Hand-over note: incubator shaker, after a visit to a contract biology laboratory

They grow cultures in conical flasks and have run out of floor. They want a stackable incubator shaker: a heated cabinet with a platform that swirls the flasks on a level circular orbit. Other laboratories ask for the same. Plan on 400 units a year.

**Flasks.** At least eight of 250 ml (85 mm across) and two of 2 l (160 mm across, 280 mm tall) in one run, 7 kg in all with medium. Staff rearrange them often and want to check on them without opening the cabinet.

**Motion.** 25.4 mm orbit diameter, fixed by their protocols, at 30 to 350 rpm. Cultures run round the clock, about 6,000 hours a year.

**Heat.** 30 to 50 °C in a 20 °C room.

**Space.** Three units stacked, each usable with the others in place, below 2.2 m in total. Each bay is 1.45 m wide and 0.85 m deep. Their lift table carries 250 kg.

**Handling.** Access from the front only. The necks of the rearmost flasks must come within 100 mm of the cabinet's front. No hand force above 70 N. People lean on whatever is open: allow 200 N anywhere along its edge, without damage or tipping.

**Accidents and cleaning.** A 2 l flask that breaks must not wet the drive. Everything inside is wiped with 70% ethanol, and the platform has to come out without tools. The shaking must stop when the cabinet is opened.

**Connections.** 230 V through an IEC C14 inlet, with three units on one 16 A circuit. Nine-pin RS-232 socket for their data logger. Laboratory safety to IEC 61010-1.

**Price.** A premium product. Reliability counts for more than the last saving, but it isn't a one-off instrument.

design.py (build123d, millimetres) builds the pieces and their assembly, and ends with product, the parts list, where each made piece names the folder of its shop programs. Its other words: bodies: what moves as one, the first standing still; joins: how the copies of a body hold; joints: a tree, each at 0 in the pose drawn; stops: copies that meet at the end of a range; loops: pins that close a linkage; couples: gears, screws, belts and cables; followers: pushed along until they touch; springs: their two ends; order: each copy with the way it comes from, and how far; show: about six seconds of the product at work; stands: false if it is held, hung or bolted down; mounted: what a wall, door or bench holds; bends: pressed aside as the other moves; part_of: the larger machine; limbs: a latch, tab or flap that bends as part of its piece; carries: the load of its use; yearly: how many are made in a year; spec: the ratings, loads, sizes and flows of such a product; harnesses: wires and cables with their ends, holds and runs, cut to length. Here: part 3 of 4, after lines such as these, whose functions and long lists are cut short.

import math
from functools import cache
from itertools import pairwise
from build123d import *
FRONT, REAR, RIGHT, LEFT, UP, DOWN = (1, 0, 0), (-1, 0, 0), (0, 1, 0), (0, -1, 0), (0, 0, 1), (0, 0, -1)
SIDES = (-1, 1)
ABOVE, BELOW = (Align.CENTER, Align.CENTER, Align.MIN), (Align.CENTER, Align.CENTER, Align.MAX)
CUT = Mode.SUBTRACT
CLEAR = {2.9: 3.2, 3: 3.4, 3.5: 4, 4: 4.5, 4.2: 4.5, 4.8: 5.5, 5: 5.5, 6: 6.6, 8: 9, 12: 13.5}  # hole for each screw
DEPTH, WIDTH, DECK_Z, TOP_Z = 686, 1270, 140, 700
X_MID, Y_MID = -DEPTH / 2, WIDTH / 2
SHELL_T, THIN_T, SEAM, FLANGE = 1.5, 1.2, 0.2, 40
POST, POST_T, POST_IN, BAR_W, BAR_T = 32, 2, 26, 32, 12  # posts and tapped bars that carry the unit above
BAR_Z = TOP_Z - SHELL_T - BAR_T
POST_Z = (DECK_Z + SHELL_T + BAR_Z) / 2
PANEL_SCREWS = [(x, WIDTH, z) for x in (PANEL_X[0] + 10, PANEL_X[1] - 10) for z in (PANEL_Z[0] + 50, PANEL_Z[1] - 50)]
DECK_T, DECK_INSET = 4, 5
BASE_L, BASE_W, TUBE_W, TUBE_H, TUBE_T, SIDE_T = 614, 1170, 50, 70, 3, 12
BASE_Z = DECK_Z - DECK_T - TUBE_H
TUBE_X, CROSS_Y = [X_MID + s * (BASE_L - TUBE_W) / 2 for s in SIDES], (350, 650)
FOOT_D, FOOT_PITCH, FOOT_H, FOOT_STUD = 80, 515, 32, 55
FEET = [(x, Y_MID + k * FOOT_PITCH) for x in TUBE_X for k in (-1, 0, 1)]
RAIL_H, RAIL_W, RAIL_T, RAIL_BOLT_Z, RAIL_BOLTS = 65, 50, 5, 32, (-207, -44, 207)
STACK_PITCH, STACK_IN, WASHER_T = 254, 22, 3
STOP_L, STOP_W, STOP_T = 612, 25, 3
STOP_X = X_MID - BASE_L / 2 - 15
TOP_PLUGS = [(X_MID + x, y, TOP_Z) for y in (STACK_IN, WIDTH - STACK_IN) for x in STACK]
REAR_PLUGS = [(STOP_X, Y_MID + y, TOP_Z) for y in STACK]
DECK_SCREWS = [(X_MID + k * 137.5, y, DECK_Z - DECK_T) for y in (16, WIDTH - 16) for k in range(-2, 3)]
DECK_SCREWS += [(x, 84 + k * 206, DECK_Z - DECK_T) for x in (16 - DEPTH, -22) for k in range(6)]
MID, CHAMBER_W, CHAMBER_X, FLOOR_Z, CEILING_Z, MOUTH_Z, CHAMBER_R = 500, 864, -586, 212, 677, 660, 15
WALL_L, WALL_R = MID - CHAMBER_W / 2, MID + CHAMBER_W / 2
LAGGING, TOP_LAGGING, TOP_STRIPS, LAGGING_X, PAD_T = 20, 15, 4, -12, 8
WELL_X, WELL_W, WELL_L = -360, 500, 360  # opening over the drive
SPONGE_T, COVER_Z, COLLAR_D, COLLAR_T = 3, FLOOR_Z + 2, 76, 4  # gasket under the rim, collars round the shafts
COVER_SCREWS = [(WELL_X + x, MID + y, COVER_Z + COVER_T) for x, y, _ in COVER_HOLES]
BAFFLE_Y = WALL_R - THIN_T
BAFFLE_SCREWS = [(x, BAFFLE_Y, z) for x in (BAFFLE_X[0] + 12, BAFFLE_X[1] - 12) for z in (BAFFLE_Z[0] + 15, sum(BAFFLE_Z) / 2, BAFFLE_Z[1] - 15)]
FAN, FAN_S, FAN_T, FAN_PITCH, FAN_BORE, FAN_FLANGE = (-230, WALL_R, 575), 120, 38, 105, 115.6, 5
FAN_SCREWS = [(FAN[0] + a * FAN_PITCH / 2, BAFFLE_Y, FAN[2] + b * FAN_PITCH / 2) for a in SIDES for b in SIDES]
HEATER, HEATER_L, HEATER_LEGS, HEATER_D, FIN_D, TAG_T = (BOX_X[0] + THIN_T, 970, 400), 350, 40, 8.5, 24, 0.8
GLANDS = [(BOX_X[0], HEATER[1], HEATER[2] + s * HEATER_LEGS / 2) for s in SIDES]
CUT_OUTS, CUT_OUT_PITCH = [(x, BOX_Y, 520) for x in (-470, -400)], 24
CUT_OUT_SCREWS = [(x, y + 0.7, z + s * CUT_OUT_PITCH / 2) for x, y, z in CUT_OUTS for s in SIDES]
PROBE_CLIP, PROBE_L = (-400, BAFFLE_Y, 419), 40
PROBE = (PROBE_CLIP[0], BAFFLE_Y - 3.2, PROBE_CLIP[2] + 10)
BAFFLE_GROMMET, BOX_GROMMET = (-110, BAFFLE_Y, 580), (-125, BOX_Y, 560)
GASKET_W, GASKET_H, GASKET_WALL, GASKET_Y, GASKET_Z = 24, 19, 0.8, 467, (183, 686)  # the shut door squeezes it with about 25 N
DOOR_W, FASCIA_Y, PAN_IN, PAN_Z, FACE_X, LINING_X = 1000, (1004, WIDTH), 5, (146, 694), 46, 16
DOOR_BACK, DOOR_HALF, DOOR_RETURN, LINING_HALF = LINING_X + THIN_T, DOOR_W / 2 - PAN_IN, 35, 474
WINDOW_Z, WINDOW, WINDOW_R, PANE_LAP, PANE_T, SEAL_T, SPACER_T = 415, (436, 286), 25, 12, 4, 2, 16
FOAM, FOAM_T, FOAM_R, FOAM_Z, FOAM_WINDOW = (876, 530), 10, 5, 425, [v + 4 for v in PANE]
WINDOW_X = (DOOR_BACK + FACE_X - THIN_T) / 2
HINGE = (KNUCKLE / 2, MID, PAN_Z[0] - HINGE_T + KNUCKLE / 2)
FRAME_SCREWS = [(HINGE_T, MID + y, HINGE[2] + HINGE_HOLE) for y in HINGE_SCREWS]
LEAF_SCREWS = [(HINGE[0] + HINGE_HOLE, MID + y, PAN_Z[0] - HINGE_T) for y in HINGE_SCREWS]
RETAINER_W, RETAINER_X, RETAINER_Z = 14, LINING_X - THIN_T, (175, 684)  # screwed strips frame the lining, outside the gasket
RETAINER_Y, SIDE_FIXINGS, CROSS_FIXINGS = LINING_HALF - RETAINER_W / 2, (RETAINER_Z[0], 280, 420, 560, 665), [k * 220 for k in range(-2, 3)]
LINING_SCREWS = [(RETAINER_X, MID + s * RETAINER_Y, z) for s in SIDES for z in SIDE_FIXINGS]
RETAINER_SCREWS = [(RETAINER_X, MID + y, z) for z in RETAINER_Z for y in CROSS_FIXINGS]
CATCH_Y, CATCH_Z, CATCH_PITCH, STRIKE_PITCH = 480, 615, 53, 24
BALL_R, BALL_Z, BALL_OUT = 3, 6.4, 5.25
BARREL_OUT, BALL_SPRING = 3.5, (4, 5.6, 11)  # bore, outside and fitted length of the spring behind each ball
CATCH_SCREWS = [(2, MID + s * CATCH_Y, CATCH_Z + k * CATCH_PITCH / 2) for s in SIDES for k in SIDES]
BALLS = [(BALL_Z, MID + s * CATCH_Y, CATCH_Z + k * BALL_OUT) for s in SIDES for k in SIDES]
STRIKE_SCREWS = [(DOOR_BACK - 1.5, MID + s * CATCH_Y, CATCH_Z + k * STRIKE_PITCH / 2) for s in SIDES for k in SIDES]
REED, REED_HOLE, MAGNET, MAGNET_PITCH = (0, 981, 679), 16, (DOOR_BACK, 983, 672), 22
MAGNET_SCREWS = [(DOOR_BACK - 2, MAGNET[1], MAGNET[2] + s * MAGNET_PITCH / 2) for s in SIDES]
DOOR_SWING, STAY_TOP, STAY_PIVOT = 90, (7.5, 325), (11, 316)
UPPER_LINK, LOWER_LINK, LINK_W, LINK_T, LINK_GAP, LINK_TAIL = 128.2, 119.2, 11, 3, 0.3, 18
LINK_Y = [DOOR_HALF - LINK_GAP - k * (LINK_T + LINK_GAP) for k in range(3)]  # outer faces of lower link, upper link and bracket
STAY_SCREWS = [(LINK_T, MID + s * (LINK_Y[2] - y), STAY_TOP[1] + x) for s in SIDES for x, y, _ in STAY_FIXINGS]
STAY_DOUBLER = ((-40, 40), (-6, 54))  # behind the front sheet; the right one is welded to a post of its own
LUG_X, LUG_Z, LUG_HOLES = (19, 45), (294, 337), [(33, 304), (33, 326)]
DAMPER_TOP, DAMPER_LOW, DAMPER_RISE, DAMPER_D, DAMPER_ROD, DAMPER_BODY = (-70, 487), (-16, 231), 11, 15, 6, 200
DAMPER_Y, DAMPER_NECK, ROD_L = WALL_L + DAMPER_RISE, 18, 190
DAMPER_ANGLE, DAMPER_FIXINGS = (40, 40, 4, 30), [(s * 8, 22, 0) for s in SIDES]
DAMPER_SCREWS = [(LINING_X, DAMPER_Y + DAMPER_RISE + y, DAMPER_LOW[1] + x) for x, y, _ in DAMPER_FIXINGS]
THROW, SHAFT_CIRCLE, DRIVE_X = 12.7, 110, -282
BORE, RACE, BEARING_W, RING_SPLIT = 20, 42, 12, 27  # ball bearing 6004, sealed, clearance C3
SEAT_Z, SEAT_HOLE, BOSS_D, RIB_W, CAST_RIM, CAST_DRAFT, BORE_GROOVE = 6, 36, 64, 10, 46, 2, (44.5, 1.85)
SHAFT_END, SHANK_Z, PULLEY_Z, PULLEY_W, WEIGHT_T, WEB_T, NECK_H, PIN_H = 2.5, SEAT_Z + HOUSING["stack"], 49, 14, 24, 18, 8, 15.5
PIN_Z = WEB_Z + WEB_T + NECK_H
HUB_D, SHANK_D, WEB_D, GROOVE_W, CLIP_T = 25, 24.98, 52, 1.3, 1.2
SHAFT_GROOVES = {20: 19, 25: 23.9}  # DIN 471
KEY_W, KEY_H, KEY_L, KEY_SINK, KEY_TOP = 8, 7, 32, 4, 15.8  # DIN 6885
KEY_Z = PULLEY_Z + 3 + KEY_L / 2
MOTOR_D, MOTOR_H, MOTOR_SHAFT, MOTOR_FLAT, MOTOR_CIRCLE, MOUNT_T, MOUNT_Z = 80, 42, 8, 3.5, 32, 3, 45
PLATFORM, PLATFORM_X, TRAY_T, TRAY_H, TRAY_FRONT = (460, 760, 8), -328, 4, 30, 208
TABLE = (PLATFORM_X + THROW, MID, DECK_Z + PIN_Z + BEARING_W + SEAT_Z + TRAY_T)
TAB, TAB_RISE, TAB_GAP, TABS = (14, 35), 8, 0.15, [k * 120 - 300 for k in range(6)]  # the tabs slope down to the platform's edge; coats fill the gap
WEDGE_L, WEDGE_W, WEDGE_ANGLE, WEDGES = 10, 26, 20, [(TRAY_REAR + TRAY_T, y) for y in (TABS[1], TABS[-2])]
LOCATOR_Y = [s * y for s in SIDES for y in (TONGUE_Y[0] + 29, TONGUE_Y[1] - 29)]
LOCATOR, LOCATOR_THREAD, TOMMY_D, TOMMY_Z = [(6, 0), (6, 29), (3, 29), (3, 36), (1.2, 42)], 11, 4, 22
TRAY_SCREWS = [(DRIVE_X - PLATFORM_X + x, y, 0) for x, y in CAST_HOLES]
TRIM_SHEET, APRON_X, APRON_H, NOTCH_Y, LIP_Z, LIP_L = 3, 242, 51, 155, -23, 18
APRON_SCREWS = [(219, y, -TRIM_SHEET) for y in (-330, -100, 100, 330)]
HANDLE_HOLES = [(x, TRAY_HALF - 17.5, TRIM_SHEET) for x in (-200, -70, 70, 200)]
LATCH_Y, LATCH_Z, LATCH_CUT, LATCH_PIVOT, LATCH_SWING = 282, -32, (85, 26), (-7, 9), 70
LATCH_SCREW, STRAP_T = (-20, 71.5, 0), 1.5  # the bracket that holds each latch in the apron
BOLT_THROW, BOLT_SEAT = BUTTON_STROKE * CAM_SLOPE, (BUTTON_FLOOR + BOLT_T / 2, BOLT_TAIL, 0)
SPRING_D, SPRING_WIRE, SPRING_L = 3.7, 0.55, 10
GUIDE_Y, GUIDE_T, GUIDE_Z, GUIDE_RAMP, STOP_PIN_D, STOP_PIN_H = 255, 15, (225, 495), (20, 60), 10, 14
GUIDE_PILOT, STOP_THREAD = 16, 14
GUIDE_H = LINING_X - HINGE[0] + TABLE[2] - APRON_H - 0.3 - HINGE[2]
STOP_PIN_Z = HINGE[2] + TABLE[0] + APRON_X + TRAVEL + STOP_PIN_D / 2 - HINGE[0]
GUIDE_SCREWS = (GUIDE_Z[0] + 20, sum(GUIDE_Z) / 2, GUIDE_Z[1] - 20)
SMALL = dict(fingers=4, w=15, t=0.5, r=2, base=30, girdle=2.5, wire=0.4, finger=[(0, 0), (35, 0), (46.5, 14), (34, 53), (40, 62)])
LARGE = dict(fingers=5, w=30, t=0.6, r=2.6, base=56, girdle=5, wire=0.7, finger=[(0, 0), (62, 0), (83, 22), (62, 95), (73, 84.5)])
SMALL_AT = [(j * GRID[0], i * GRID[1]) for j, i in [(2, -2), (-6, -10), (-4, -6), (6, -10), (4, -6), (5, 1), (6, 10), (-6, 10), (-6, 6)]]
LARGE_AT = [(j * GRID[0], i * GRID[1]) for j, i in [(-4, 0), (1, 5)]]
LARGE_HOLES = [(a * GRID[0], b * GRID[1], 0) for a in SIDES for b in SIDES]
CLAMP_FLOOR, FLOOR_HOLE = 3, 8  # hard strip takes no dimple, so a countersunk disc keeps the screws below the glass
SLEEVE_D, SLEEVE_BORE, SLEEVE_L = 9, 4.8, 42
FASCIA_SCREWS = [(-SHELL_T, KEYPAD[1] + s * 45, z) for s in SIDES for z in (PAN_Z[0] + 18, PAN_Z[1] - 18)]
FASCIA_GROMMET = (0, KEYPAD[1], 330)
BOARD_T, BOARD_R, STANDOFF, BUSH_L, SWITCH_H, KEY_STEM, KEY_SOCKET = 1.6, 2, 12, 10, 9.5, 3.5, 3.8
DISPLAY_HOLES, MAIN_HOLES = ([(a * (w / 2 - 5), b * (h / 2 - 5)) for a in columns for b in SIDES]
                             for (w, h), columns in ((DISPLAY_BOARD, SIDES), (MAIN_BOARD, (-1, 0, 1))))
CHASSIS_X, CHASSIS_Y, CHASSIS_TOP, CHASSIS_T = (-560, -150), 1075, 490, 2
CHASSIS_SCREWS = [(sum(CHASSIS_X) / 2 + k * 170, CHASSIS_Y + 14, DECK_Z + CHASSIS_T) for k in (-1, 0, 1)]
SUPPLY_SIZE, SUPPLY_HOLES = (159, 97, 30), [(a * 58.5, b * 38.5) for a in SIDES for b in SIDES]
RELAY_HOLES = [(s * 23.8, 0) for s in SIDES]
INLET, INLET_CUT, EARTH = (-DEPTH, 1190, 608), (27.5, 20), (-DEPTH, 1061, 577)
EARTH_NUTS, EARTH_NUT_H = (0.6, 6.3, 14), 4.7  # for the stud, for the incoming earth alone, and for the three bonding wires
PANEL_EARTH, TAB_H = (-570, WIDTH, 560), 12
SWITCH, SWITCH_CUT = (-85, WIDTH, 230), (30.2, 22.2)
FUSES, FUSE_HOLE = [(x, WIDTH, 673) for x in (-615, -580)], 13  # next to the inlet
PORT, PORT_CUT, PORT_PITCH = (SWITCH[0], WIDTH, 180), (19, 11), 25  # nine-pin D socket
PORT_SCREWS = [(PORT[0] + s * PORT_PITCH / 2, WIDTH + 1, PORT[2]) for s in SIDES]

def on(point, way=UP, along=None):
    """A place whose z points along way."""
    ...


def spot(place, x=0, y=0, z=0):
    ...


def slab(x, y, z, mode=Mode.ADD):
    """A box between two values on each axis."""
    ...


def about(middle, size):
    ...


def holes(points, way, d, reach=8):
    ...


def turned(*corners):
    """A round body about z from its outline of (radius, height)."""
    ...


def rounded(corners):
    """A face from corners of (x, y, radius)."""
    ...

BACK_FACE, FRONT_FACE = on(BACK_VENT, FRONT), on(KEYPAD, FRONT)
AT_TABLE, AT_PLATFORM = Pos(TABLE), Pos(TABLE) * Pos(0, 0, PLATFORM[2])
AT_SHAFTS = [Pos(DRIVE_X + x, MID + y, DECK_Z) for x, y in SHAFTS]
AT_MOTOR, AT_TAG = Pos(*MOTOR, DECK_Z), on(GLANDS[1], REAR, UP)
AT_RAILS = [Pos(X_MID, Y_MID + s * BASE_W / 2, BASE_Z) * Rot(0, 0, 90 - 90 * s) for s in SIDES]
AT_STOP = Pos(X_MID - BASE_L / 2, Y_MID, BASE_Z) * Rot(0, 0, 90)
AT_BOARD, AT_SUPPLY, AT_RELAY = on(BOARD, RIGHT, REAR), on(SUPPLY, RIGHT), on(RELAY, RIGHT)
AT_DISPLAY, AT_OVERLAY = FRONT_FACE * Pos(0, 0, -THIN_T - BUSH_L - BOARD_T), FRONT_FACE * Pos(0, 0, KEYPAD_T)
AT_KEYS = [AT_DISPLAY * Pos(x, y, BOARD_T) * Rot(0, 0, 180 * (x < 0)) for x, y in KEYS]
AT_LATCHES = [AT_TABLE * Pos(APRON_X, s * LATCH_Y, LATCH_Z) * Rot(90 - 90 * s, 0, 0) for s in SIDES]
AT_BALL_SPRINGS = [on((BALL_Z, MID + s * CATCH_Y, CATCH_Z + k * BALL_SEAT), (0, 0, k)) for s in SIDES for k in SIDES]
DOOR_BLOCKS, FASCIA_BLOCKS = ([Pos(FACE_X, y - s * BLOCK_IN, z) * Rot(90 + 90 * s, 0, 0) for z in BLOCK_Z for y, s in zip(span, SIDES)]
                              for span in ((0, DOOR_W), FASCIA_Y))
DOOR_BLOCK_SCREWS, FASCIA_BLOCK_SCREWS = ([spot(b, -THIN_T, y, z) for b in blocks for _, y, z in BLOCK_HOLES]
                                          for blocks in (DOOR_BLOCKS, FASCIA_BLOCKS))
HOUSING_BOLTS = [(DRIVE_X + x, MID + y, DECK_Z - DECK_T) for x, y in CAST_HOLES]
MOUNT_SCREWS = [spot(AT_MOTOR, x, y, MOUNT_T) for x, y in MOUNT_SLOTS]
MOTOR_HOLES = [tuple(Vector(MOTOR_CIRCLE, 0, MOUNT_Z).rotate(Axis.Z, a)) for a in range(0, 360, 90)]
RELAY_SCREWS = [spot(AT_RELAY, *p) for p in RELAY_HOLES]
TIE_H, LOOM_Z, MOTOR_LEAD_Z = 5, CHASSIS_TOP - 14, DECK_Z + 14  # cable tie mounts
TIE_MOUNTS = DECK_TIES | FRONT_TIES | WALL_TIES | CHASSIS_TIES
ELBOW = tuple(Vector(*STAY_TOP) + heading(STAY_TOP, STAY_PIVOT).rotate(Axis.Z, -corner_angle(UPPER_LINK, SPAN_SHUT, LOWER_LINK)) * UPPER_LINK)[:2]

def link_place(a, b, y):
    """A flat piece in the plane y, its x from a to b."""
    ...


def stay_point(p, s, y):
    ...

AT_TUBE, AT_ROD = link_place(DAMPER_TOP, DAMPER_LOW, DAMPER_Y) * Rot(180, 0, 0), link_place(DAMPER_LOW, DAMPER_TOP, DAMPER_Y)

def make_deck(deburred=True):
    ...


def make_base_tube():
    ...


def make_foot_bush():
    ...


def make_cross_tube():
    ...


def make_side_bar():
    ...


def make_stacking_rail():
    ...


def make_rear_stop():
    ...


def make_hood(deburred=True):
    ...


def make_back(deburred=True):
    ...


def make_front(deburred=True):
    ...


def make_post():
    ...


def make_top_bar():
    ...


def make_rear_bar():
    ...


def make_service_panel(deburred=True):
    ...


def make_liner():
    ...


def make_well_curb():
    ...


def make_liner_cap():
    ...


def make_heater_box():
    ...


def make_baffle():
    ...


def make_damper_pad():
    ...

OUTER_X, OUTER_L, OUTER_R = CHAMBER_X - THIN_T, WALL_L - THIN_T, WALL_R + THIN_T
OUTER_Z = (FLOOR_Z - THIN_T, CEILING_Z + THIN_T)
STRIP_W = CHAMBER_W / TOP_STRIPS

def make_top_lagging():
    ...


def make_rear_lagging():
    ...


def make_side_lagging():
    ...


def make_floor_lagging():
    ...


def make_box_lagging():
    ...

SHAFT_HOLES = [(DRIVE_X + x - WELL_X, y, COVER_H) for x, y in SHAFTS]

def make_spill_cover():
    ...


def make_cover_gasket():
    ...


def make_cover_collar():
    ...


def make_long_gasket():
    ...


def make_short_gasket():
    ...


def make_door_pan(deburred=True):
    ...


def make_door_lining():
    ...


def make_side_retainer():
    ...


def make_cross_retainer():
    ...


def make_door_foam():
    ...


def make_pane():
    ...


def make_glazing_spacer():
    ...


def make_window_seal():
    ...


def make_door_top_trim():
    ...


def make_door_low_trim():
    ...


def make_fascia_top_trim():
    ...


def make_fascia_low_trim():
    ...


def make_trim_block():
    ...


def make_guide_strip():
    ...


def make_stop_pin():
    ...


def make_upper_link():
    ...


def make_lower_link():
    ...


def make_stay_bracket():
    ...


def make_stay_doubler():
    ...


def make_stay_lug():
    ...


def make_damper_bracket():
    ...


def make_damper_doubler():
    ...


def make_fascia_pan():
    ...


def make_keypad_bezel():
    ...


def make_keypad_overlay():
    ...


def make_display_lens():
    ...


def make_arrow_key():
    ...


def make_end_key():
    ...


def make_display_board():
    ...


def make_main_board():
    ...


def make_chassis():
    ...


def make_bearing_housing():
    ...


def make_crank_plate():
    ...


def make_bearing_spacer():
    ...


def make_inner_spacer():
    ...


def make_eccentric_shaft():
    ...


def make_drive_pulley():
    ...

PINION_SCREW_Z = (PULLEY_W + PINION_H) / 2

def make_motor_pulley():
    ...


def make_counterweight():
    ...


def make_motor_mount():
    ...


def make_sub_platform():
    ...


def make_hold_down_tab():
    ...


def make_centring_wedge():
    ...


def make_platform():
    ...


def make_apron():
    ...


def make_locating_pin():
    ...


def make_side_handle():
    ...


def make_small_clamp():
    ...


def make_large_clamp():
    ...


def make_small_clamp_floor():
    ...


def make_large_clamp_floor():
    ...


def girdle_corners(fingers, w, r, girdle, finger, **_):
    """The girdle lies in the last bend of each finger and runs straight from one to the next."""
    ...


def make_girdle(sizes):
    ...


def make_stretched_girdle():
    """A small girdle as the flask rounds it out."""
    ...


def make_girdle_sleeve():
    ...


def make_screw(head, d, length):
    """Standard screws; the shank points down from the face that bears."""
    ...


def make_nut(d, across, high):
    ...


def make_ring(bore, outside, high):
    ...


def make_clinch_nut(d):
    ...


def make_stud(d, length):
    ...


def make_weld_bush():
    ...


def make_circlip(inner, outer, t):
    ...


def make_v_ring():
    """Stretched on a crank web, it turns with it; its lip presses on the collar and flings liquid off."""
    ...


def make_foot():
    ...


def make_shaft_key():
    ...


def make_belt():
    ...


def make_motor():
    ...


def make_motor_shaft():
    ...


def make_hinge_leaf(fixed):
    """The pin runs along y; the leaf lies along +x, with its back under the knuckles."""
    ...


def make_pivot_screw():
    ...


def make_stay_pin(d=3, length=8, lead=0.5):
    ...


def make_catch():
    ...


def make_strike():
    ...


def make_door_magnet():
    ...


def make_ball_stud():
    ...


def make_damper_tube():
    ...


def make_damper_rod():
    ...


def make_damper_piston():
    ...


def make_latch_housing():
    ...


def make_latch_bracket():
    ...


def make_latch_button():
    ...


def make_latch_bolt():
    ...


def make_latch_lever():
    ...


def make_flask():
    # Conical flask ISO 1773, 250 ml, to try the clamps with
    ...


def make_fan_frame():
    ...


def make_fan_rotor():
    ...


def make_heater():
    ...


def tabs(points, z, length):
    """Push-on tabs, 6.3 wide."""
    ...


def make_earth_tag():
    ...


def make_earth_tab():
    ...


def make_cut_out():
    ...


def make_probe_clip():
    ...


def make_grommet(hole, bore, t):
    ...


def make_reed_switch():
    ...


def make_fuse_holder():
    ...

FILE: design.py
def square_snap(rim, high, cut, depth):
    with BuildPart() as body:
        Box(*rim, high, align=ABOVE)
        Box(cut[0] - 0.3, cut[1] - 0.3, depth, align=BELOW)
        fillet(body.edges().filter_by(Axis.Z), 2)
        with BuildSketch(Plane.XZ):
            Polygon(*[(s * (cut[0] / 2 + out), z)
                      for s, out, z in ((-1, 0.6, -SHELL_T), (-1, -0.5, -9), (1, -0.5, -9), (1, 0.6, -SHELL_T))], align=None)
        extrude(amount=4, both=True)
    return body.part


INLET_PINS, SWITCH_TABS = [(-7, -2), (7, -2), (0, 2)], [(0, -5.5), (0, 5.5), (10, -5.5), (10, 5.5)]


def make_inlet():
    with BuildPart() as inlet:  # IEC 60320 C14
        add(square_snap((31, 24), 3, INLET_CUT, 16))
        with BuildSketch(Plane.XY.offset(3)):
            Polygon((-12.3, -8.3), (12.3, -8.3), (12.3, 3.3), (7.3, 8.3), (-7.3, 8.3), (-12.3, 3.3), align=None)
        extrude(amount=-16.5, mode=CUT)
        with Locations(*[(x, y, -14) for x, y in INLET_PINS]):
            Box(2, 4, 15.5, align=ABOVE)
        tabs(INLET_PINS, -16, -8)
    return inlet.part


def make_switch_housing():
    with BuildPart() as housing:
        add(square_snap((32, 25), 2.2, SWITCH_CUT, 17))
        Box(27.5, 19, 12, mode=CUT)
        holes([(0, 0, 1)], RIGHT, 1.3, 10.6)
        tabs(SWITCH_TABS, -17, -9)
    return housing.part


def make_switch_rocker():
    with BuildPart() as rocker:
        with BuildSketch(Plane.XZ):
            Polygon((-12.5, 0.5), (0, -2), (12.5, 0.5), (12.5, 6), (0, 2.5), (-12.5, 2.5), align=None)
        extrude(amount=9.3, both=True)
        with Locations(on((0, 0, 1), RIGHT)):
            Cylinder(0.6, 21)
    return rocker.part


def make_data_socket():
    with BuildPart() as socket:
        Box(31, 12.5, 1, align=ABOVE)
        Box(PORT_CUT[0] - 2, PORT_CUT[1] - 2, 9, align=BELOW)
        with BuildSketch():
            add(rounded([(-8.4, 4, 2), (-7, -4, 2), (7, -4, 2), (8.4, 4, 2)]))
        extrude(amount=7)
        holes([(k * 2.77 / 2, 1.4 * (-1) ** k, 7) for k in range(-4, 5)], UP, 1, 4)
        holes([(s * PORT_PITCH / 2, 0, 0) for s in SIDES], UP, CLEAR[2.9])
    return socket.part


def make_screw_lock():
    with BuildPart() as post:  # takes the 4-40 UNC thumbscrew of a D-sub plug
        add(make_nut(2.85, 4.75, 5))
        add(make_stud(3, 8), rotation=(180, 0, 0))
    return post.part


def make_supply():
    (l, w, h) = SUPPLY_SIZE
    with BuildPart() as supply:
        slab((-l / 2, l / 2 - 17), about(0, w), (0, h))
        slab((0, l / 2), about(0, w - 20), (0, 17))  # seven screw terminals
        holes([(*p, 0) for p in SUPPLY_HOLES], UP, 3, 4)
    return supply.part


def make_relay():
    with BuildPart() as relay:
        Box(60, 45, 14, align=ABOVE)
        Box(36, 45, 23, align=ABOVE)
        holes([(*p, 13) for p in RELAY_HOLES], UP, 10, 10)
        holes([(*p, 0) for p in RELAY_HOLES], UP, CLEAR[4.2])
    return relay.part


def make_key_switch():
    return turned((0, 0), (3.2, 0), (3.2, 3.5), (1.8, 3.5), (1.8, 1), (0, 1))


def make_key_plunger():
    return turned((0, 1.3), (KEY_STEM / 2 - 0.02, 1.3), (KEY_STEM / 2 - 0.02, SWITCH_H), (0, SWITCH_H))


def make_tie_mount():
    with BuildPart() as mount:
        Box(19, 19, 1.5, align=ABOVE)
        Box(8, 9, TIE_H, align=ABOVE)
        slab(about(0, 5), about(0, 9), (1.5, 3.5), CUT)
    return mount.part


def put(piece, places):
    return [place * piece for place in places]


def row(points, way, lift=0):
    return [on(p, way) * Pos(0, 0, lift) for p in points]


def outward(s):
    return RIGHT if s > 0 else LEFT


if __name__ == "__main__":
    side_bolts = [on((X_MID + x, Y_MID + s * (BASE_W / 2 + RAIL_T), BASE_Z + RAIL_BOLT_Z), outward(s)) for s in SIDES for x in RAIL_BOLTS]
    down_bolts = [Pos(x, y, BASE_Z + RAIL_T) for x, y, _ in TOP_PLUGS]
    stop_bolts = [Pos(x, y, BASE_Z + STOP_T) for x, y, _ in REAR_PLUGS]
    bearings = [at * Pos(x, 0, z) for x, z in ((0, SEAT_Z), (0, SHANK_Z - BEARING_W), (THROW, PIN_Z)) for at in AT_SHAFTS]

    collars = [Pos(WELL_X, MID, COVER_Z) * Pos(p) for p in SHAFT_HOLES]
    glazing = on((WINDOW_X, MID, WINDOW_Z), FRONT)
    brackets = [on((0, MID + s * LINK_Y[2], STAY_TOP[1]), FRONT, (0, 0, s)) for s in SIDES]
    posts = [(x, y, POST_Z) for y in (STACK_IN, WIDTH - STACK_IN) for x in (POST_IN - DEPTH, -POST_IN)]
    posts += [(-SHELL_T - POST / 2, MID + LINK_Y[2] - STAY_DOUBLER[1][0] + POST / 2, POST_Z + SHELL_T)]
    upper_links = [link_place(STAY_TOP, ELBOW, MID + s * (LINK_Y[1] - LINK_T / 2)) for s in SIDES]
    lug_screws = [on(stay_point(p, s, DOOR_HALF), outward(s)) for s in SIDES for p in LUG_HOLES]
    small, large = ([AT_PLATFORM * Pos(*p) for p in places] for places in (SMALL_AT, LARGE_AT))
    small_floors, large_floors = ([at * Pos(0, 0, sizes["t"] + CLAMP_FLOOR) for at in ats] for sizes, ats in ((SMALL, small), (LARGE, large)))
    corners = girdle_corners(**LARGE)
    sleeves = [Plane((a + b) / 2, z_dir=b - a).location * Pos(0, 0, -SLEEVE_L / 2) for a, b in zip(corners[1::2], corners[2::2] + corners[:1])]
    locators = [AT_TABLE * on((APRON_X, y, LATCH_Z), REAR, UP) for y in LOCATOR_Y]
    handles = [AT_PLATFORM * Rot(0, 0, a) for a in (180, 0)]
    fan = on(FAN, RIGHT)  # draws over the heater and blows into the chamber
    earth = on(EARTH, FRONT) * Pos(0, 0, SHELL_T)
    assembly = Compound(children=[
        make_deck(),  # Deck-1
        *put(make_base_tube(), [Pos(x, Y_MID, BASE_Z + TUBE_H / 2) * Rot(0, 0, 90) for x in TUBE_X]),  # Base tube
        *put(make_cross_tube(), [Pos(X_MID, y, BASE_Z + TUBE_H / 2) for y in CROSS_Y]),  # Cross tube
        *put(make_side_bar(), [Pos(X_MID, Y_MID + s * (BASE_W - SIDE_T) / 2, BASE_Z) for s in SIDES]),  # Side bar
        *put(make_foot_bush(), [Pos(*p, BASE_Z) for p in FEET]),  # Foot bush
        *put(make_nut(12, 18, 10.8), [Pos(*p, BASE_Z - 10.8) for p in FEET]),  # Lock nut
        *put(make_foot(), [Pos(*p) for p in FEET]),  # Foot
        *put(make_stacking_rail(), AT_RAILS),  # Stacking rail
        *put(make_ring(13.5, 35, WASHER_T), side_bolts + down_bolts),  # Rail washer
        *put(make_screw("hex", 12, 20), [at * Pos(0, 0, WASHER_T) for at in side_bolts]),  # Rail bolt
        *put(make_screw("hex", 12, 25), [at * Pos(0, 0, WASHER_T) for at in down_bolts]),  # Stacking bolt
        AT_STOP * make_rear_stop(),  # Rear stop-1
        *put(make_screw("hex", 6, 16), stop_bolts),  # Stop bolt
        make_hood(),  # Hood-1
        make_back(),  # Back-1
        make_front(),  # Front-1
        *put(make_post(), [on(p, FRONT, UP) for p in posts]),  # Post
        *put(make_top_bar(), [Pos(X_MID, y, BAR_Z) for y in (STACK_IN, WIDTH - STACK_IN)]),  # Top bar
        Pos(STOP_X, Y_MID, BAR_Z) * Rot(0, 0, 90) * make_rear_bar(),  # Rear bar-1
        *put(make_screw("set", 12, 12), row(TOP_PLUGS, UP)),  # Top plug
        *put(make_screw("set", 6, 10), row(REAR_PLUGS, UP)),  # Rear plug
        *put(make_screw("tapping", 4.8, 13), row(DECK_SCREWS, DOWN)),  # Deck screw
        make_service_panel(),  # Service panel-1
        on(PANEL_EARTH, LEFT) * make_earth_tab(),  # Earth tab-1
        *put(make_clinch_nut(4), row(PANEL_SCREWS, LEFT, SHELL_T)),  # Panel nut
        *put(make_screw("pan", 4, 8), row(PANEL_SCREWS, RIGHT, SHELL_T)),  # Panel screw
        make_liner(),  # Liner-1
        Pos(WELL_X, MID, FLOOR_Z) * make_well_curb(),  # Well curb-1
        make_liner_cap(),  # Liner cap-1
        make_heater_box(),  # Heater box-1
        on((DAMPER_TOP[0], OUTER_L, DAMPER_TOP[1]), LEFT) * make_damper_pad(),  # Damper pad-1
        *put(make_top_lagging(), [Pos(0, WALL_L + k * STRIP_W, OUTER_Z[1]) for k in range(TOP_STRIPS)]),  # Top lagging
        make_rear_lagging(),  # Rear lagging-1
        make_side_lagging(),  # Side lagging-1
        make_floor_lagging(),  # Floor lagging-1
        make_box_lagging(),  # Box lagging-1
        make_baffle(),  # Baffle-1
        *put(make_clinch_nut(4), row(BAFFLE_SCREWS, RIGHT, 2 * THIN_T)),  # Baffle nut
        *put(make_screw("pan", 4, 8), row(BAFFLE_SCREWS, LEFT)),  # Baffle screw
        fan * make_fan_frame(),  # Fan frame-1
        fan * make_fan_rotor(),  # Fan rotor-1
        *put(make_screw("pan", 4, 12), row(FAN_SCREWS, LEFT)),  # Fan screw
        *put(make_nut(4, 7, 5), row(FAN_SCREWS, RIGHT, THIN_T + FAN_FLANGE)),  # Fan nut
        on(HEATER, FRONT, UP) * make_heater(),  # Heater-1
        AT_TAG * make_earth_tag(),  # Earth tag-1
        *put(make_nut(14, 21, 7), [on(GLANDS[0], REAR), AT_TAG * Pos(0, 0, TAG_T)]),  # Gland nut
        on(CUT_OUTS[0], RIGHT) * make_cut_out(),  # Limit thermostat-1
        on(CUT_OUTS[1], RIGHT) * make_cut_out(),  # Thermal cut-out-1
        *put(make_screw("tapping", 2.9, 6.5), row(CUT_OUT_SCREWS, RIGHT)),  # Thermostat screw
        on(PROBE, FRONT) * Cylinder(2, PROBE_L),  # Temperature probe-1
        on((PROBE[0], BAFFLE_Y, PROBE[2]), LEFT, DOWN) * make_probe_clip(),  # Probe clip-1
        on(PROBE_CLIP, LEFT) * Pos(0, 0, 2.4) * make_screw("tapping", 3.5, 9.5),  # Clip screw-1
        *put(make_grommet(12, 8, THIN_T), [on(BAFFLE_GROMMET, LEFT), on(BOX_GROMMET, RIGHT)]),  # Small grommet
        on(FASCIA_GROMMET, FRONT) * make_grommet(25, 19, SHELL_T),  # Large grommet-1
        Pos(WELL_X, MID, FLOOR_Z) * make_cover_gasket(),  # Cover gasket-1
        Pos(WELL_X, MID, COVER_Z) * make_spill_cover(),  # Spill cover-1
        *put(make_cover_collar(), collars),  # Cover collar
        *put(make_v_ring(), [at * Pos(0, 0, COLLAR_T) for at in collars]),  # V-ring
        *put(make_screw("tapping", 4.2, 13), row(COVER_SCREWS, UP)),  # Cover screw
        *put(make_long_gasket(), [on((0, MID, z), FRONT, way) for z, way in zip(GASKET_Z, (RIGHT, LEFT))]),  # Long gasket
        *put(make_short_gasket(), [on((0, MID + s * GASKET_Y, sum(GASKET_Z) / 2), FRONT, (0, 0, s)) for s in SIDES]),  # Short gasket
        Pos(DRIVE_X, MID, DECK_Z) * make_bearing_housing(),  # Bearing housing-1
        *put(make_screw("hex", 8, 16), row(HOUSING_BOLTS, DOWN)),  # Housing bolt
        *put(make_ring(RING_SPLIT + 0.1, RACE, BEARING_W), bearings),  # Outer ring
        *put(make_ring(BORE, RING_SPLIT, BEARING_W), bearings),  # Inner ring
        *put(make_bearing_spacer(), [at * Pos(0, 0, BEARING_W) for at in bearings[:3]]),  # Bearing spacer
        *put(make_inner_spacer(), [at * Pos(0, 0, BEARING_W) for at in bearings[:3]]),  # Inner spacer
        *put(make_circlip(RACE - 5.5, BORE_GROOVE[0], 1.75), [at * Pos(0, 0, z) for z, ats in ((BEARING_W, bearings[3:6]), (-1.75, bearings[6:])) for at in ats]),  # Bore circlip
        *put(make_circlip(SHAFT_GROOVES[BORE], BORE + 4, CLIP_T), [at * Pos(0, 0, z) for z, ats in ((-CLIP_T, bearings[:3]), (BEARING_W, bearings[6:])) for at in ats]),  # Shaft circlip
        AT_SHAFTS[0] * Pos(0, 0, PULLEY_Z - CLIP_T) * make_circlip(SHAFT_GROOVES[HUB_D], HUB_D + 5, CLIP_T),  # Pulley circlip-1
        *put(make_eccentric_shaft(), AT_SHAFTS),  # Eccentric shaft
        AT_SHAFTS[0] * on((HUB_D / 2 - KEY_SINK, 0, KEY_Z), FRONT, UP) * make_shaft_key(),  # Shaft key-1
        AT_SHAFTS[0] * Pos(0, 0, PULLEY_Z) * make_drive_pulley(),  # Drive pulley-1
        AT_SHAFTS[0] * Pos(0, 0, PULLEY_Z + PULLEY_W) * make_counterweight(),  # Counterweight-1
        AT_SHAFTS[0] * Pos(0, 0, PULLEY_Z) * make_belt(),  # Belt-1
        AT_MOTOR * make_motor_mount(),  # Motor mount-1
        *put(make_ring(6.4, 12, 1.6), row(MOUNT_SCREWS, UP)),  # Mount washer
        *put(make_screw("hex", 6, 16), row(MOUNT_SCREWS, UP, 1.6)),  # Mount screw
        *put(make_clinch_nut(6), row(MOUNT_SCREWS, DOWN, MOUNT_T + DECK_T)),  # Mount nut
        AT_MOTOR * make_motor(),  # Motor-1
        AT_MOTOR * make_motor_shaft(),  # Motor shaft-1
        *put(make_screw("button", 5, 10), [AT_MOTOR * at for at in row(MOTOR_HOLES, UP, MOUNT_T)]),  # Motor screw
        AT_MOTOR * Pos(0, 0, PULLEY_Z) * make_motor_pulley(),  # Motor pulley-1
        AT_MOTOR * on((MOTOR_FLAT + 16, 0, PULLEY_Z + PINION_SCREW_Z), FRONT) * make_screw("set", 5, 16),  # Pulley screw-1
        Pos(DRIVE_X + THROW, MID, TABLE[2] - TRAY_T) * Rot(180, 0, 0) * make_crank_plate(),  # Crank plate-1
        AT_TABLE * make_sub_platform(),  # Sub-platform-1
        *put(make_hold_down_tab(), [AT_PLATFORM * Pos(-PLATFORM[0] / 2, y, TAB_GAP) * Rot(0, -TAB_RISE, 0) * Pos(-4, 0) for y in TABS]),  # Hold-down tab
        *put(make_centring_wedge(), [AT_TABLE * Pos(*p) for p in WEDGES]),  # Centring wedge
        *put(make_screw("sunk", 5, 16), [AT_TABLE * Pos(p) for p in TRAY_SCREWS]),  # Tray screw
        AT_TABLE * make_platform(),  # Platform-1
        AT_TABLE * make_apron(),  # Apron-1
        *put(make_screw("button", 5, 10), [AT_TABLE * at for at in row(APRON_SCREWS, DOWN)]),  # Apron screw
        *put(make_stud(5, 12), locators),  # Apron stud
        *put(make_locating_pin(), [at * Pos(0, 0, TRIM_SHEET) for at in locators]),  # Locating pin
        *put(make_side_handle(), handles),  # Side handle
        *put(make_screw("button", 5, 10), [at * Pos(p) for at in handles for p in HANDLE_HOLES]),  # Handle screw
        *put(make_latch_housing(), AT_LATCHES),  # Latch housing
        *put(make_latch_lever(), AT_LATCHES),  # Latch lever
        *put(make_latch_button(), AT_LATCHES),  # Latch button
        *put(make_latch_bolt(), AT_LATCHES),  # Latch bolt
        *put(make_ring(SPRING_D - 2 * SPRING_WIRE, SPRING_D, SPRING_L), [at * on(BOLT_SEAT, RIGHT) for at in AT_LATCHES]),  # Latch spring
        *put(make_latch_bracket(), AT_LATCHES),  # Latch bracket
        *put(make_screw("button", 5, 10), [at * on(LATCH_SCREW, REAR) * Pos(0, 0, STRAP_T) for at in AT_LATCHES]),  # Latch screw
        *put(make_small_clamp(), small),  # Small clamp
        *put(make_large_clamp(), large),  # Large clamp
        *put(make_small_clamp_floor(), small_floors),  # Small clamp floor
        *put(make_large_clamp_floor(), large_floors),  # Large clamp floor
        *put(make_screw("sunk", 5, 10), small_floors + [at * Pos(p) for at in large_floors for p in LARGE_HOLES]),  # Clamp screw
        small[0] * make_stretched_girdle(),  # Stretched girdle-1
        *put(make_girdle(SMALL), small[1:]),  # Small girdle
        *put(make_girdle(LARGE), large),  # Large girdle
        *put(make_girdle_sleeve(), [at * place for at in large for place in sleeves]),  # Girdle sleeve
        small_floors[0] * make_flask(),  # Flask-1
        on(HINGE, FRONT, UP) * make_hinge_leaf(True),  # Fixed leaf-1
        Pos(HINGE) * make_hinge_leaf(False),  # Door leaf-1
        *put(make_screw("tapping", 4.2, 9.5), row(FRAME_SCREWS, FRONT)),  # Hinge screw
        *put(make_screw("tapping", 4.2, 9.5), row(LEAF_SCREWS, DOWN)),  # Leaf screw
        make_door_pan(),  # Door pan-1
        make_door_lining(),  # Door lining-1
        *put(make_door_foam(), [on((FACE_X - THIN_T - k * FOAM_T, MID, FOAM_Z), FRONT) for k in (1, 2)]),  # Door foam
        *put(make_side_retainer(), [Pos(RETAINER_X, MID + s * RETAINER_Y) for s in SIDES]),  # Side retainer
        *put(make_cross_retainer(), [Pos(RETAINER_X, MID, z) for z in RETAINER_Z]),  # Cross retainer
        *put(make_screw("tapping", 2.9, 6.5), row(LINING_SCREWS + RETAINER_SCREWS, REAR)),  # Lining screw
        glazing * make_glazing_spacer(),  # Glazing spacer-1
        *put(make_pane(), [glazing * Pos(0, 0, s * (SPACER_T + PANE_T) / 2) for s in SIDES]),  # Pane
        *put(make_window_seal(), [glazing * Pos(0, 0, s * (SPACER_T / 2 + PANE_T + SEAL_T / 2)) for s in SIDES]),  # Window seal
        make_door_top_trim(),  # Door top trim-1
        make_door_low_trim(),  # Door low trim-1
        *put(make_trim_block(), DOOR_BLOCKS + FASCIA_BLOCKS),  # Trim block
        *put(make_screw("tapping", 4.2, 16), row(DOOR_BLOCK_SCREWS + FASCIA_BLOCK_SCREWS, REAR)),  # Trim screw
        *put(make_guide_strip(), [Pos(LINING_X, MID + s * GUIDE_Y) for s in SIDES]),  # Guide strip
        *put(make_screw("tapping", 4.2, 16), row([(DOOR_BACK, MID + s * GUIDE_Y, z) for s in SIDES for z in GUIDE_SCREWS], FRONT)),  # Guide screw
        *put(make_stop_pin(), row([(LINING_X - GUIDE_H, MID + s * GUIDE_Y, STOP_PIN_Z) for s in SIDES], REAR)),  # Stop pin
        *put(make_catch(), [on((0, MID + s * CATCH_Y, CATCH_Z), FRONT, UP) for s in SIDES]),  # Catch
        *put(Sphere(BALL_R), [Pos(p) for p in BALLS]),  # Catch ball
        *put(make_ring(*BALL_SPRING), AT_BALL_SPRINGS),  # Catch spring
        *put(make_screw("tapping", 3.5, 9.5), row(CATCH_SCREWS, FRONT)),  # Catch screw
        *put(make_strike(), [on((DOOR_BACK, MID + s * CATCH_Y, CATCH_Z), REAR, UP) for s in SIDES]),  # Strike
        on(MAGNET, REAR, UP) * make_door_magnet(),  # Door magnet-1
        *put(make_screw("tapping", 2.9, 6.5), row(STRIKE_SCREWS + MAGNET_SCREWS, REAR)),  # Strike screw
        on(REED, FRONT) * make_reed_switch(),  # Reed switch-1
        *put(make_stay_bracket(), brackets),  # Stay bracket
        *put(make_stay_doubler(), [at * Pos(0, 0, -SHELL_T) for at in brackets]),  # Stay doubler
        *put(make_screw("button", 4, 12), row(STAY_SCREWS, FRONT)),  # Bracket screw
        *put(make_upper_link(), upper_links),  # Upper link
        *put(make_lower_link(), [link_place(ELBOW, STAY_PIVOT, MID + s * (LINK_Y[0] - LINK_T / 2)) for s in SIDES]),  # Lower link
        *put(make_stay_pin(), [on(spot(at, UPPER_LINK + LINK_TAIL), outward(s)) * Pos(0, 0, -3.5) for at, s in zip(upper_links, SIDES)]),  # Stay pin
        *put(make_pivot_screw(), [on(stay_point(STAY_TOP, s, LINK_Y[1] - LINK_T), outward(-s)) for s in SIDES]),  # Top pivot
        *put(make_pivot_screw(), [on(stay_point(ELBOW, s, LINK_Y[0] - LINK_T), outward(-s)) for s in SIDES]),  # Elbow pivot
        *put(make_pivot_screw(), [on(stay_point(STAY_PIVOT, s, LINK_Y[0]), outward(s)) for s in SIDES]),  # Door pivot
        *put(make_stay_lug(), [on((0, MID + s * (DOOR_HALF + LINK_T / 2), 0), LEFT) for s in SIDES]),  # Stay lug
        *put(make_clinch_nut(5), [at * Rot(180, 0, 0) * Pos(0, 0, THIN_T) for at in lug_screws]),  # Lug nut
        *put(make_screw("button", 5, 10), [at * Pos(0, 0, LINK_T) for at in lug_screws]),  # Lug screw
        on((LINING_X, DAMPER_Y + DAMPER_RISE, DAMPER_LOW[1]), REAR, UP) * make_damper_bracket(),  # Damper bracket-1
        make_damper_doubler(),  # Damper doubler-1
        *put(make_screw("button", 5, 10), row(DAMPER_SCREWS, REAR, DAMPER_ANGLE[2])),  # Damper screw
        *put(make_ball_stud(), [on((x, DAMPER_Y + s * DAMPER_RISE, z), outward(-s)) for (x, z), s in zip((DAMPER_TOP, DAMPER_LOW), SIDES)]),  # Ball stud
        on((DAMPER_LOW[0], DAMPER_Y + DAMPER_RISE + DAMPER_ANGLE[2], DAMPER_LOW[1]), RIGHT) * make_nut(6, 10, 7),  # Stud nut-1
        AT_TUBE * make_damper_tube(),  # Damper tube-1
        AT_ROD * make_damper_rod(),  # Damper rod-1
        AT_ROD * on((ROD_L, 0, 0), REAR) * make_damper_piston(),  # Damper piston-1
        make_fascia_pan(),  # Fascia pan-1
        make_fascia_top_trim(),  # Fascia top trim-1
        make_fascia_low_trim(),  # Fascia low trim-1
        *put(make_screw("tapping", 4.2, 9.5), row(FASCIA_SCREWS, REAR)),  # Fascia screw
        FRONT_FACE * make_keypad_bezel(),  # Keypad bezel-1
        FRONT_FACE * make_display_lens(),  # Display lens-1
        AT_OVERLAY * make_keypad_overlay(),  # Keypad overlay-1
        *put(make_end_key(), [at * Pos(0, 0, SWITCH_H - KEY_SOCKET) for at in AT_KEYS[::3]]),  # End key
        *put(make_arrow_key(), [at * Pos(0, 0, SWITCH_H - KEY_SOCKET) for at in AT_KEYS[1:3]]),  # Arrow key
        *put(make_key_switch(), AT_KEYS),  # Key switch
        *put(make_key_plunger(), AT_KEYS),  # Key plunger
        AT_DISPLAY * make_display_board(),  # Display board-1
        AT_BOARD * make_main_board(),  # Main board-1
        *put(make_weld_bush(), row([spot(FRONT_FACE, *p) for p in DISPLAY_HOLES], REAR, THIN_T)),  # Weld bush
        *put(make_ring(3, 4.2, STANDOFF), row([spot(AT_BOARD, *p, -STANDOFF) for p in MAIN_HOLES], RIGHT)),  # Board standoff
        *put(make_screw("pan", 3, 6), row([spot(AT_DISPLAY, *p) for p in DISPLAY_HOLES], REAR)),  # Display screw
        *put(make_screw("pan", 3, 6), row([spot(AT_BOARD, *p) for p in MAIN_HOLES], RIGHT, BOARD_T)),  # Board screw
        make_chassis(),  # Chassis-1

        *put(make_screw("pan", 4, 6), row(CHASSIS_SCREWS, UP)),  # Chassis screw
        AT_SUPPLY * make_supply(),  # Power supply-1
        *put(make_screw("pan", 3, 5), row([spot(AT_SUPPLY, *p) for p in SUPPLY_HOLES], LEFT, CHASSIS_T)),  # Supply screw
        AT_RELAY * make_relay(),  # Heater relay-1
        *put(make_screw("tapping", 4.2, 9.5), row(RELAY_SCREWS, RIGHT, 3)),  # Relay screw
        on(INLET, REAR, LEFT) * make_inlet(),  # Mains inlet-1
        on(EARTH, REAR) * make_screw("pan", 5, 25),  # Earth stud-1
        earth * make_ring(5.3, 10, 0.6),  # Earth washer-1
        *put(make_nut(5, 8, EARTH_NUT_H), [earth * Pos(0, 0, z) for z in EARTH_NUTS]),  # Earth nut
        on(SWITCH, RIGHT, UP) * make_switch_housing(),  # Switch housing-1
        on(SWITCH, RIGHT, UP) * make_switch_rocker(),  # Switch rocker-1
        *put(make_fuse_holder(), row(FUSES, RIGHT)),  # Fuse holder
        on(PORT, RIGHT) * make_data_socket(),  # Data socket-1
        *put(make_screw_lock(), row(PORT_SCREWS, RIGHT)),  # Socket screw
        *put(make_nut(3, 5.5, 2.4), row(PORT_SCREWS, LEFT, 1 + SHELL_T)),  # Socket nut
        *put(make_tie_mount(), TIE_MOUNTS.values()),  # Tie mount
    ])


def each(name, count):
    """The names of a piece's copies; count is a number or the list of their places."""
    return [f"{name}-{k + 1}" for k in range(count if isinstance(count, int) else len(count))]


def made(material, finish, *names, **more):
    return {n: {"folder": n.lower().replace(" ", "_").replace("-", "_"), "material": material, "finish": finish, **more} for n in names}


def bought(what, *names, material=None, finish=None, **more):
    return {n: {"bought": what, **({"material": material, "finish": finish or material} if material else {}), **more} for n in names}


def thread(male, d, pitch, z0, z1, x=0, y=0):
    return {"male": male, "d": d, "pitch": pitch, "from": [x, y, z0], "to": [x, y, z1]}


def step(copies, way=None, travel=30, **more):
    copies = [copies] if isinstance(copies, str) else copies
    return {"put": copies, **({"from": way, "travel": travel} if way else {}), **more}


def both_sides(name, count, inward=False, travel=30):
    """The first half of the copies goes in from the left, the rest from the right."""
    names, half = each(name, count), count // 2
    return [step(part, outward(-s if inward else s), travel) for part, s in zip((names[:half], names[half:]), SIDES)]


def group(name, *steps):
    return {"group": name, "steps": list(steps)}


def members(steps):
    return [c for s in steps for c in (members(s["steps"]) if "group" in s else s["put"]) if c[0] != "@"]


def joined(how, to, *copies):
    return [[c, to, how] for c in copies]


def paired(how, first, second):
    return [[a, b, how] for a, b in zip(first, second)]


def mounts(ties):
    return [f"Tie mount-{list(TIE_MOUNTS).index(name) + 1}" for name in ties]


def hinge(name, on_body, at, axis, **more):
    return {"name": name, "type": "hinge", "on": on_body, "moves": name, "at": at, "axis": axis, **more}


def slide(name, on_body, at, axis, stroke, **more):
    return {"name": name, "type": "slide", "on": on_body, "moves": name, "at": at, "axis": axis, "range": [0, stroke], **more}


BEIGE, CREAM, BLACK, SLATE, GREY = "#d6d1b8 paint", "#ece5d0 paint", "#1c1c1f paint", "#3f464e paint", "#b4b6b0 plastic"
STEEL, SHEET, STAINLESS, ALLOY, ZINC = "mild steel S235", "steel DC01", "stainless steel 304", "aluminium 5052-H32", "zinc steel"
NYLON, DARK, A2 = dict(material="PA6", finish="black plastic"), "#1e242c paint", "stainless steel"
STRUT = "damped gas traction spring 6/15, stroke 100, length 258 to 358, pulls 200 N, ball sockets"
GLAZING = "sealed double-glazing unit EN 1279, 460 x 310, 4-16-4, toughened safety glass EN 12150"
LEVER_LATCH = "push-button lever latch, die-cast, steel pawl, cut-out 85 x 26, adjustable grip, 450 N; compression spring of free length 13, 2.6 N/mm"
BALL_CATCH = "double ball catch 64 mm, adjustable sprung balls, holds 45 N; compression springs of free length 15, 4.7 N/mm"
PIECES = {
    **made(STEEL, BLACK, "Deck", "Base tube", "Cross tube", "Side bar", "Stacking rail", "Rear stop", "Motor mount", "Counterweight", "Stay lug",
           "Damper bracket", "Foot bush"),
    **made(SHEET, BEIGE, "Hood", "Back", "Front", "Service panel"),
    **made(STEEL, BEIGE, "Post", "Top bar", "Rear bar", "Damper pad", "Stay doubler"), **made(STEEL, CREAM, "Damper doubler"),
    **made(STAINLESS, CREAM, "Liner", "Well curb", "Liner cap", "Heater box", "Baffle"),
    **made("foam", "#38383a rubber", "Top lagging", "Rear lagging", "Side lagging", "Floor lagging", "Box lagging"),
    **made("ABS", "black plastic", "Spill cover", "Trim block"),
    **made("foam", "black rubber", "Cover gasket"), **made(STAINLESS, "stainless steel", "Cover collar"),
    **made("silicone", "#c9cacc rubber", "Long gasket", "Short gasket"),
    **made("cast iron", "dark grey paint", "Bearing housing", "Crank plate"),
    **made("aluminium 6061-T6", "aluminium", "Bearing spacer", "Inner spacer", "Drive pulley", "Motor pulley"),
    **made("steel C45", "blackened steel", "Eccentric shaft"),
    **made(ALLOY, SLATE, "Sub-platform", "Hold-down tab", "Centring wedge", "Apron", "Side handle"),
    **made(ALLOY, "#3f464e anodised aluminium", "Platform"), **made(ALLOY, "aluminium", "Small clamp floor", "Large clamp floor"),
    **made("stainless steel 303", "stainless steel", "Locating pin", threads=[thread(False, 5, 0.8, 0, LOCATOR_THREAD)]),
    **made("stainless spring steel 301", "stainless steel", "Small clamp", "Large clamp", flexible=True),
    **made("rubber NR", "#e0a550 rubber", "Girdle sleeve"),
    **made(SHEET, DARK, "Door pan", "Fascia pan"),
    **made(SHEET, CREAM, "Door lining"), **made(ALLOY, DARK, "Side retainer", "Cross retainer"),
    **made("foam", "#e8dfb0 plastic", "Door foam"),
    **made("rubber EPDM", "black rubber", "Window seal"),
    **made("ABS", GREY, "Door top trim", "Door low trim", "Fascia top trim", "Fascia low trim"),
    **made("ABS", "#d4d6d4 plastic", "Keypad bezel", "End key", "Arrow key"),
    **made("acrylic", "#2a0d10 clear", "Display lens"), **made("PET", "#d4d6d4 plastic", "Keypad overlay", flexible=True),
    **made("acetal (POM)", "white plastic", "Guide strip",
           threads=[{"male": False, "d": 6, "pitch": 1, "from": [-GUIDE_H, 0, STOP_PIN_Z], "to": [STOP_THREAD - GUIDE_H, 0, STOP_PIN_Z]}]),
    **made("stainless steel 303", "stainless steel", "Stop pin", threads=[thread(True, 6, 1, -2, -12)]),
    **made("stainless steel 17-4PH", "stainless steel", "Upper link", "Lower link", "Stay bracket"),
    **made("galvanised steel DX51D", ZINC, "Chassis"),
    **made("FR4", "green plastic", "Main board", "Display board"),
    **bought("ISO4017 M12x20", "Rail bolt"), **bought("ISO4017 M12x25", "Stacking bolt", hosted=True),
    **bought("ISO4017 M6x16", "Stop bolt", hosted=True), **bought("ISO4017 M8x16", "Housing bolt"),
    **bought("ISO4017 M6x16", "Mount screw"), **bought("ISO7089 M6", "Mount washer"), **bought("CLINCH M6", "Mount nut"),
    **bought("ISO7045 M4x12", "Fan screw"), **bought("ISO10511 M4", "Fan nut"), **bought("ISO7040 M6", "Stud nut"),
    **bought("ISO4032 M12", "Lock nut"), **bought("ISO4032 M5", "Earth nut"), **bought("ISO4035 M14x1.5", "Gland nut"),
    **bought("ISO7045 M4x8", "Panel screw", "Baffle screw"), **bought("ISO7045 M4x6", "Chassis screw"), **bought("ISO7045 M5x25", "Earth stud"),
    **bought("ISO7045 M3x6", "Display screw", "Board screw"), **bought("ISO7045 M3x5", "Supply screw"),
    **bought("ISO7380 M5x10", "Motor screw", "Apron screw", "Handle screw", "Lug screw", "Damper screw", "Latch screw", material=A2),
    **bought("ISO10642 M5x10", "Clamp screw", material=A2),
    **bought("ISO7380 M4x12", "Bracket screw", material=A2), **bought("ISO10642 M5x16", "Tray screw", material=A2),
    **bought("ISO4026 M5x16", "Pulley screw"), **bought("STUD M5x12", "Apron stud", material=A2),
    **bought("TAPPING 4.8x13", "Deck screw"), **bought("TAPPING 4.2x16", "Trim screw", "Guide screw"),
    **bought("TAPPING 4.2x9.5", "Hinge screw", "Leaf screw", "Fascia screw", "Relay screw"), **bought("TAPPING 4.2x13", "Cover screw", material=A2),
    **bought("TAPPING 3.5x9.5", "Catch screw", "Clip screw"),
    **bought("TAPPING 2.9x6.5", "Thermostat screw", "Lining screw", "Strike screw"), **bought("ISO4032 M3", "Socket nut"),
    **bought("D-sub screw lock, 4-40 UNC inside, stud M3 x 8", "Socket screw", material="brass", finish="nickel", grams=1,
             threads=[thread(True, 3, 0.5, 0, -8)]),
    **bought("CLINCH M4", "Panel nut"), **bought("CLINCH M5", "Lug nut"), **bought("STANDOFF M3x12", "Board standoff"),
    **bought("CLINCH M4", "Baffle nut", material="hardened stainless steel", finish=A2),  # the kind for stainless sheet, to 90 HRB
    **bought("BEARING 6004", "Outer ring", "Inner ring"),
    **bought("hardened dowel pin 3 m6 x 8, steel, ISO 8734", "Stay pin", material="hardened steel, 60 HRC", finish="ground steel", grams=0.44),
    **bought("serrated lock washer DIN 6798 A 5.3", "Earth washer", material="spring steel", finish=ZINC, grams=0.3),
    **bought("earth tag for an M14 gland, push-on 6.3", "Earth tag", material="brass", finish="nickel", grams=2),
    **bought("weld-on earth tab, push-on 6.3, mild steel", "Earth tab", material=STEEL, finish="steel", grams=0.8),
    **bought("levelling foot M12 x 55, base 80, rubber pad, 500 kg", "Foot", material=ZINC, finish="chrome", grams=260,
             threads=[thread(True, 12, 1.75, FOOT_H, FOOT_H + FOOT_STUD)]),
    **bought("large flat washer 13.5 x 35 x 3", "Rail washer", material=ZINC, grams=19),
    **bought("nylon set screw M12 x 12", "Top plug", material="PA6", finish="#bdb9a6 plastic", grams=1.4, threads=[thread(True, 12, 1.75, 0, -12)]),
    **bought("nylon set screw M6 x 10", "Rear plug", material="PA6", finish="#bdb9a6 plastic", grams=0.3, threads=[thread(True, 6, 1, 0, -10)]),
    **bought("tapped weld bush ISO 13918 IT M3, 5 x 10, mild steel", "Weld bush", material=STEEL, finish=DARK, grams=1.2,
             threads=[thread(False, 3, 0.5, BUSH_L, 3)]),
    **bought("circlip DIN 472 for a 42 mm bore", "Bore circlip", material="spring steel", grams=5.4),
    **bought("circlip DIN 471 for a 20 mm shaft", "Shaft circlip", material="spring steel", grams=1.3),
    **bought("circlip DIN 471 for a 25 mm shaft", "Pulley circlip", material="spring steel", grams=1.9),
    **bought("parallel key DIN6885 A 8 x 7 x 32, steel C45", "Shaft key", material="steel C45", finish="steel", grams=13),
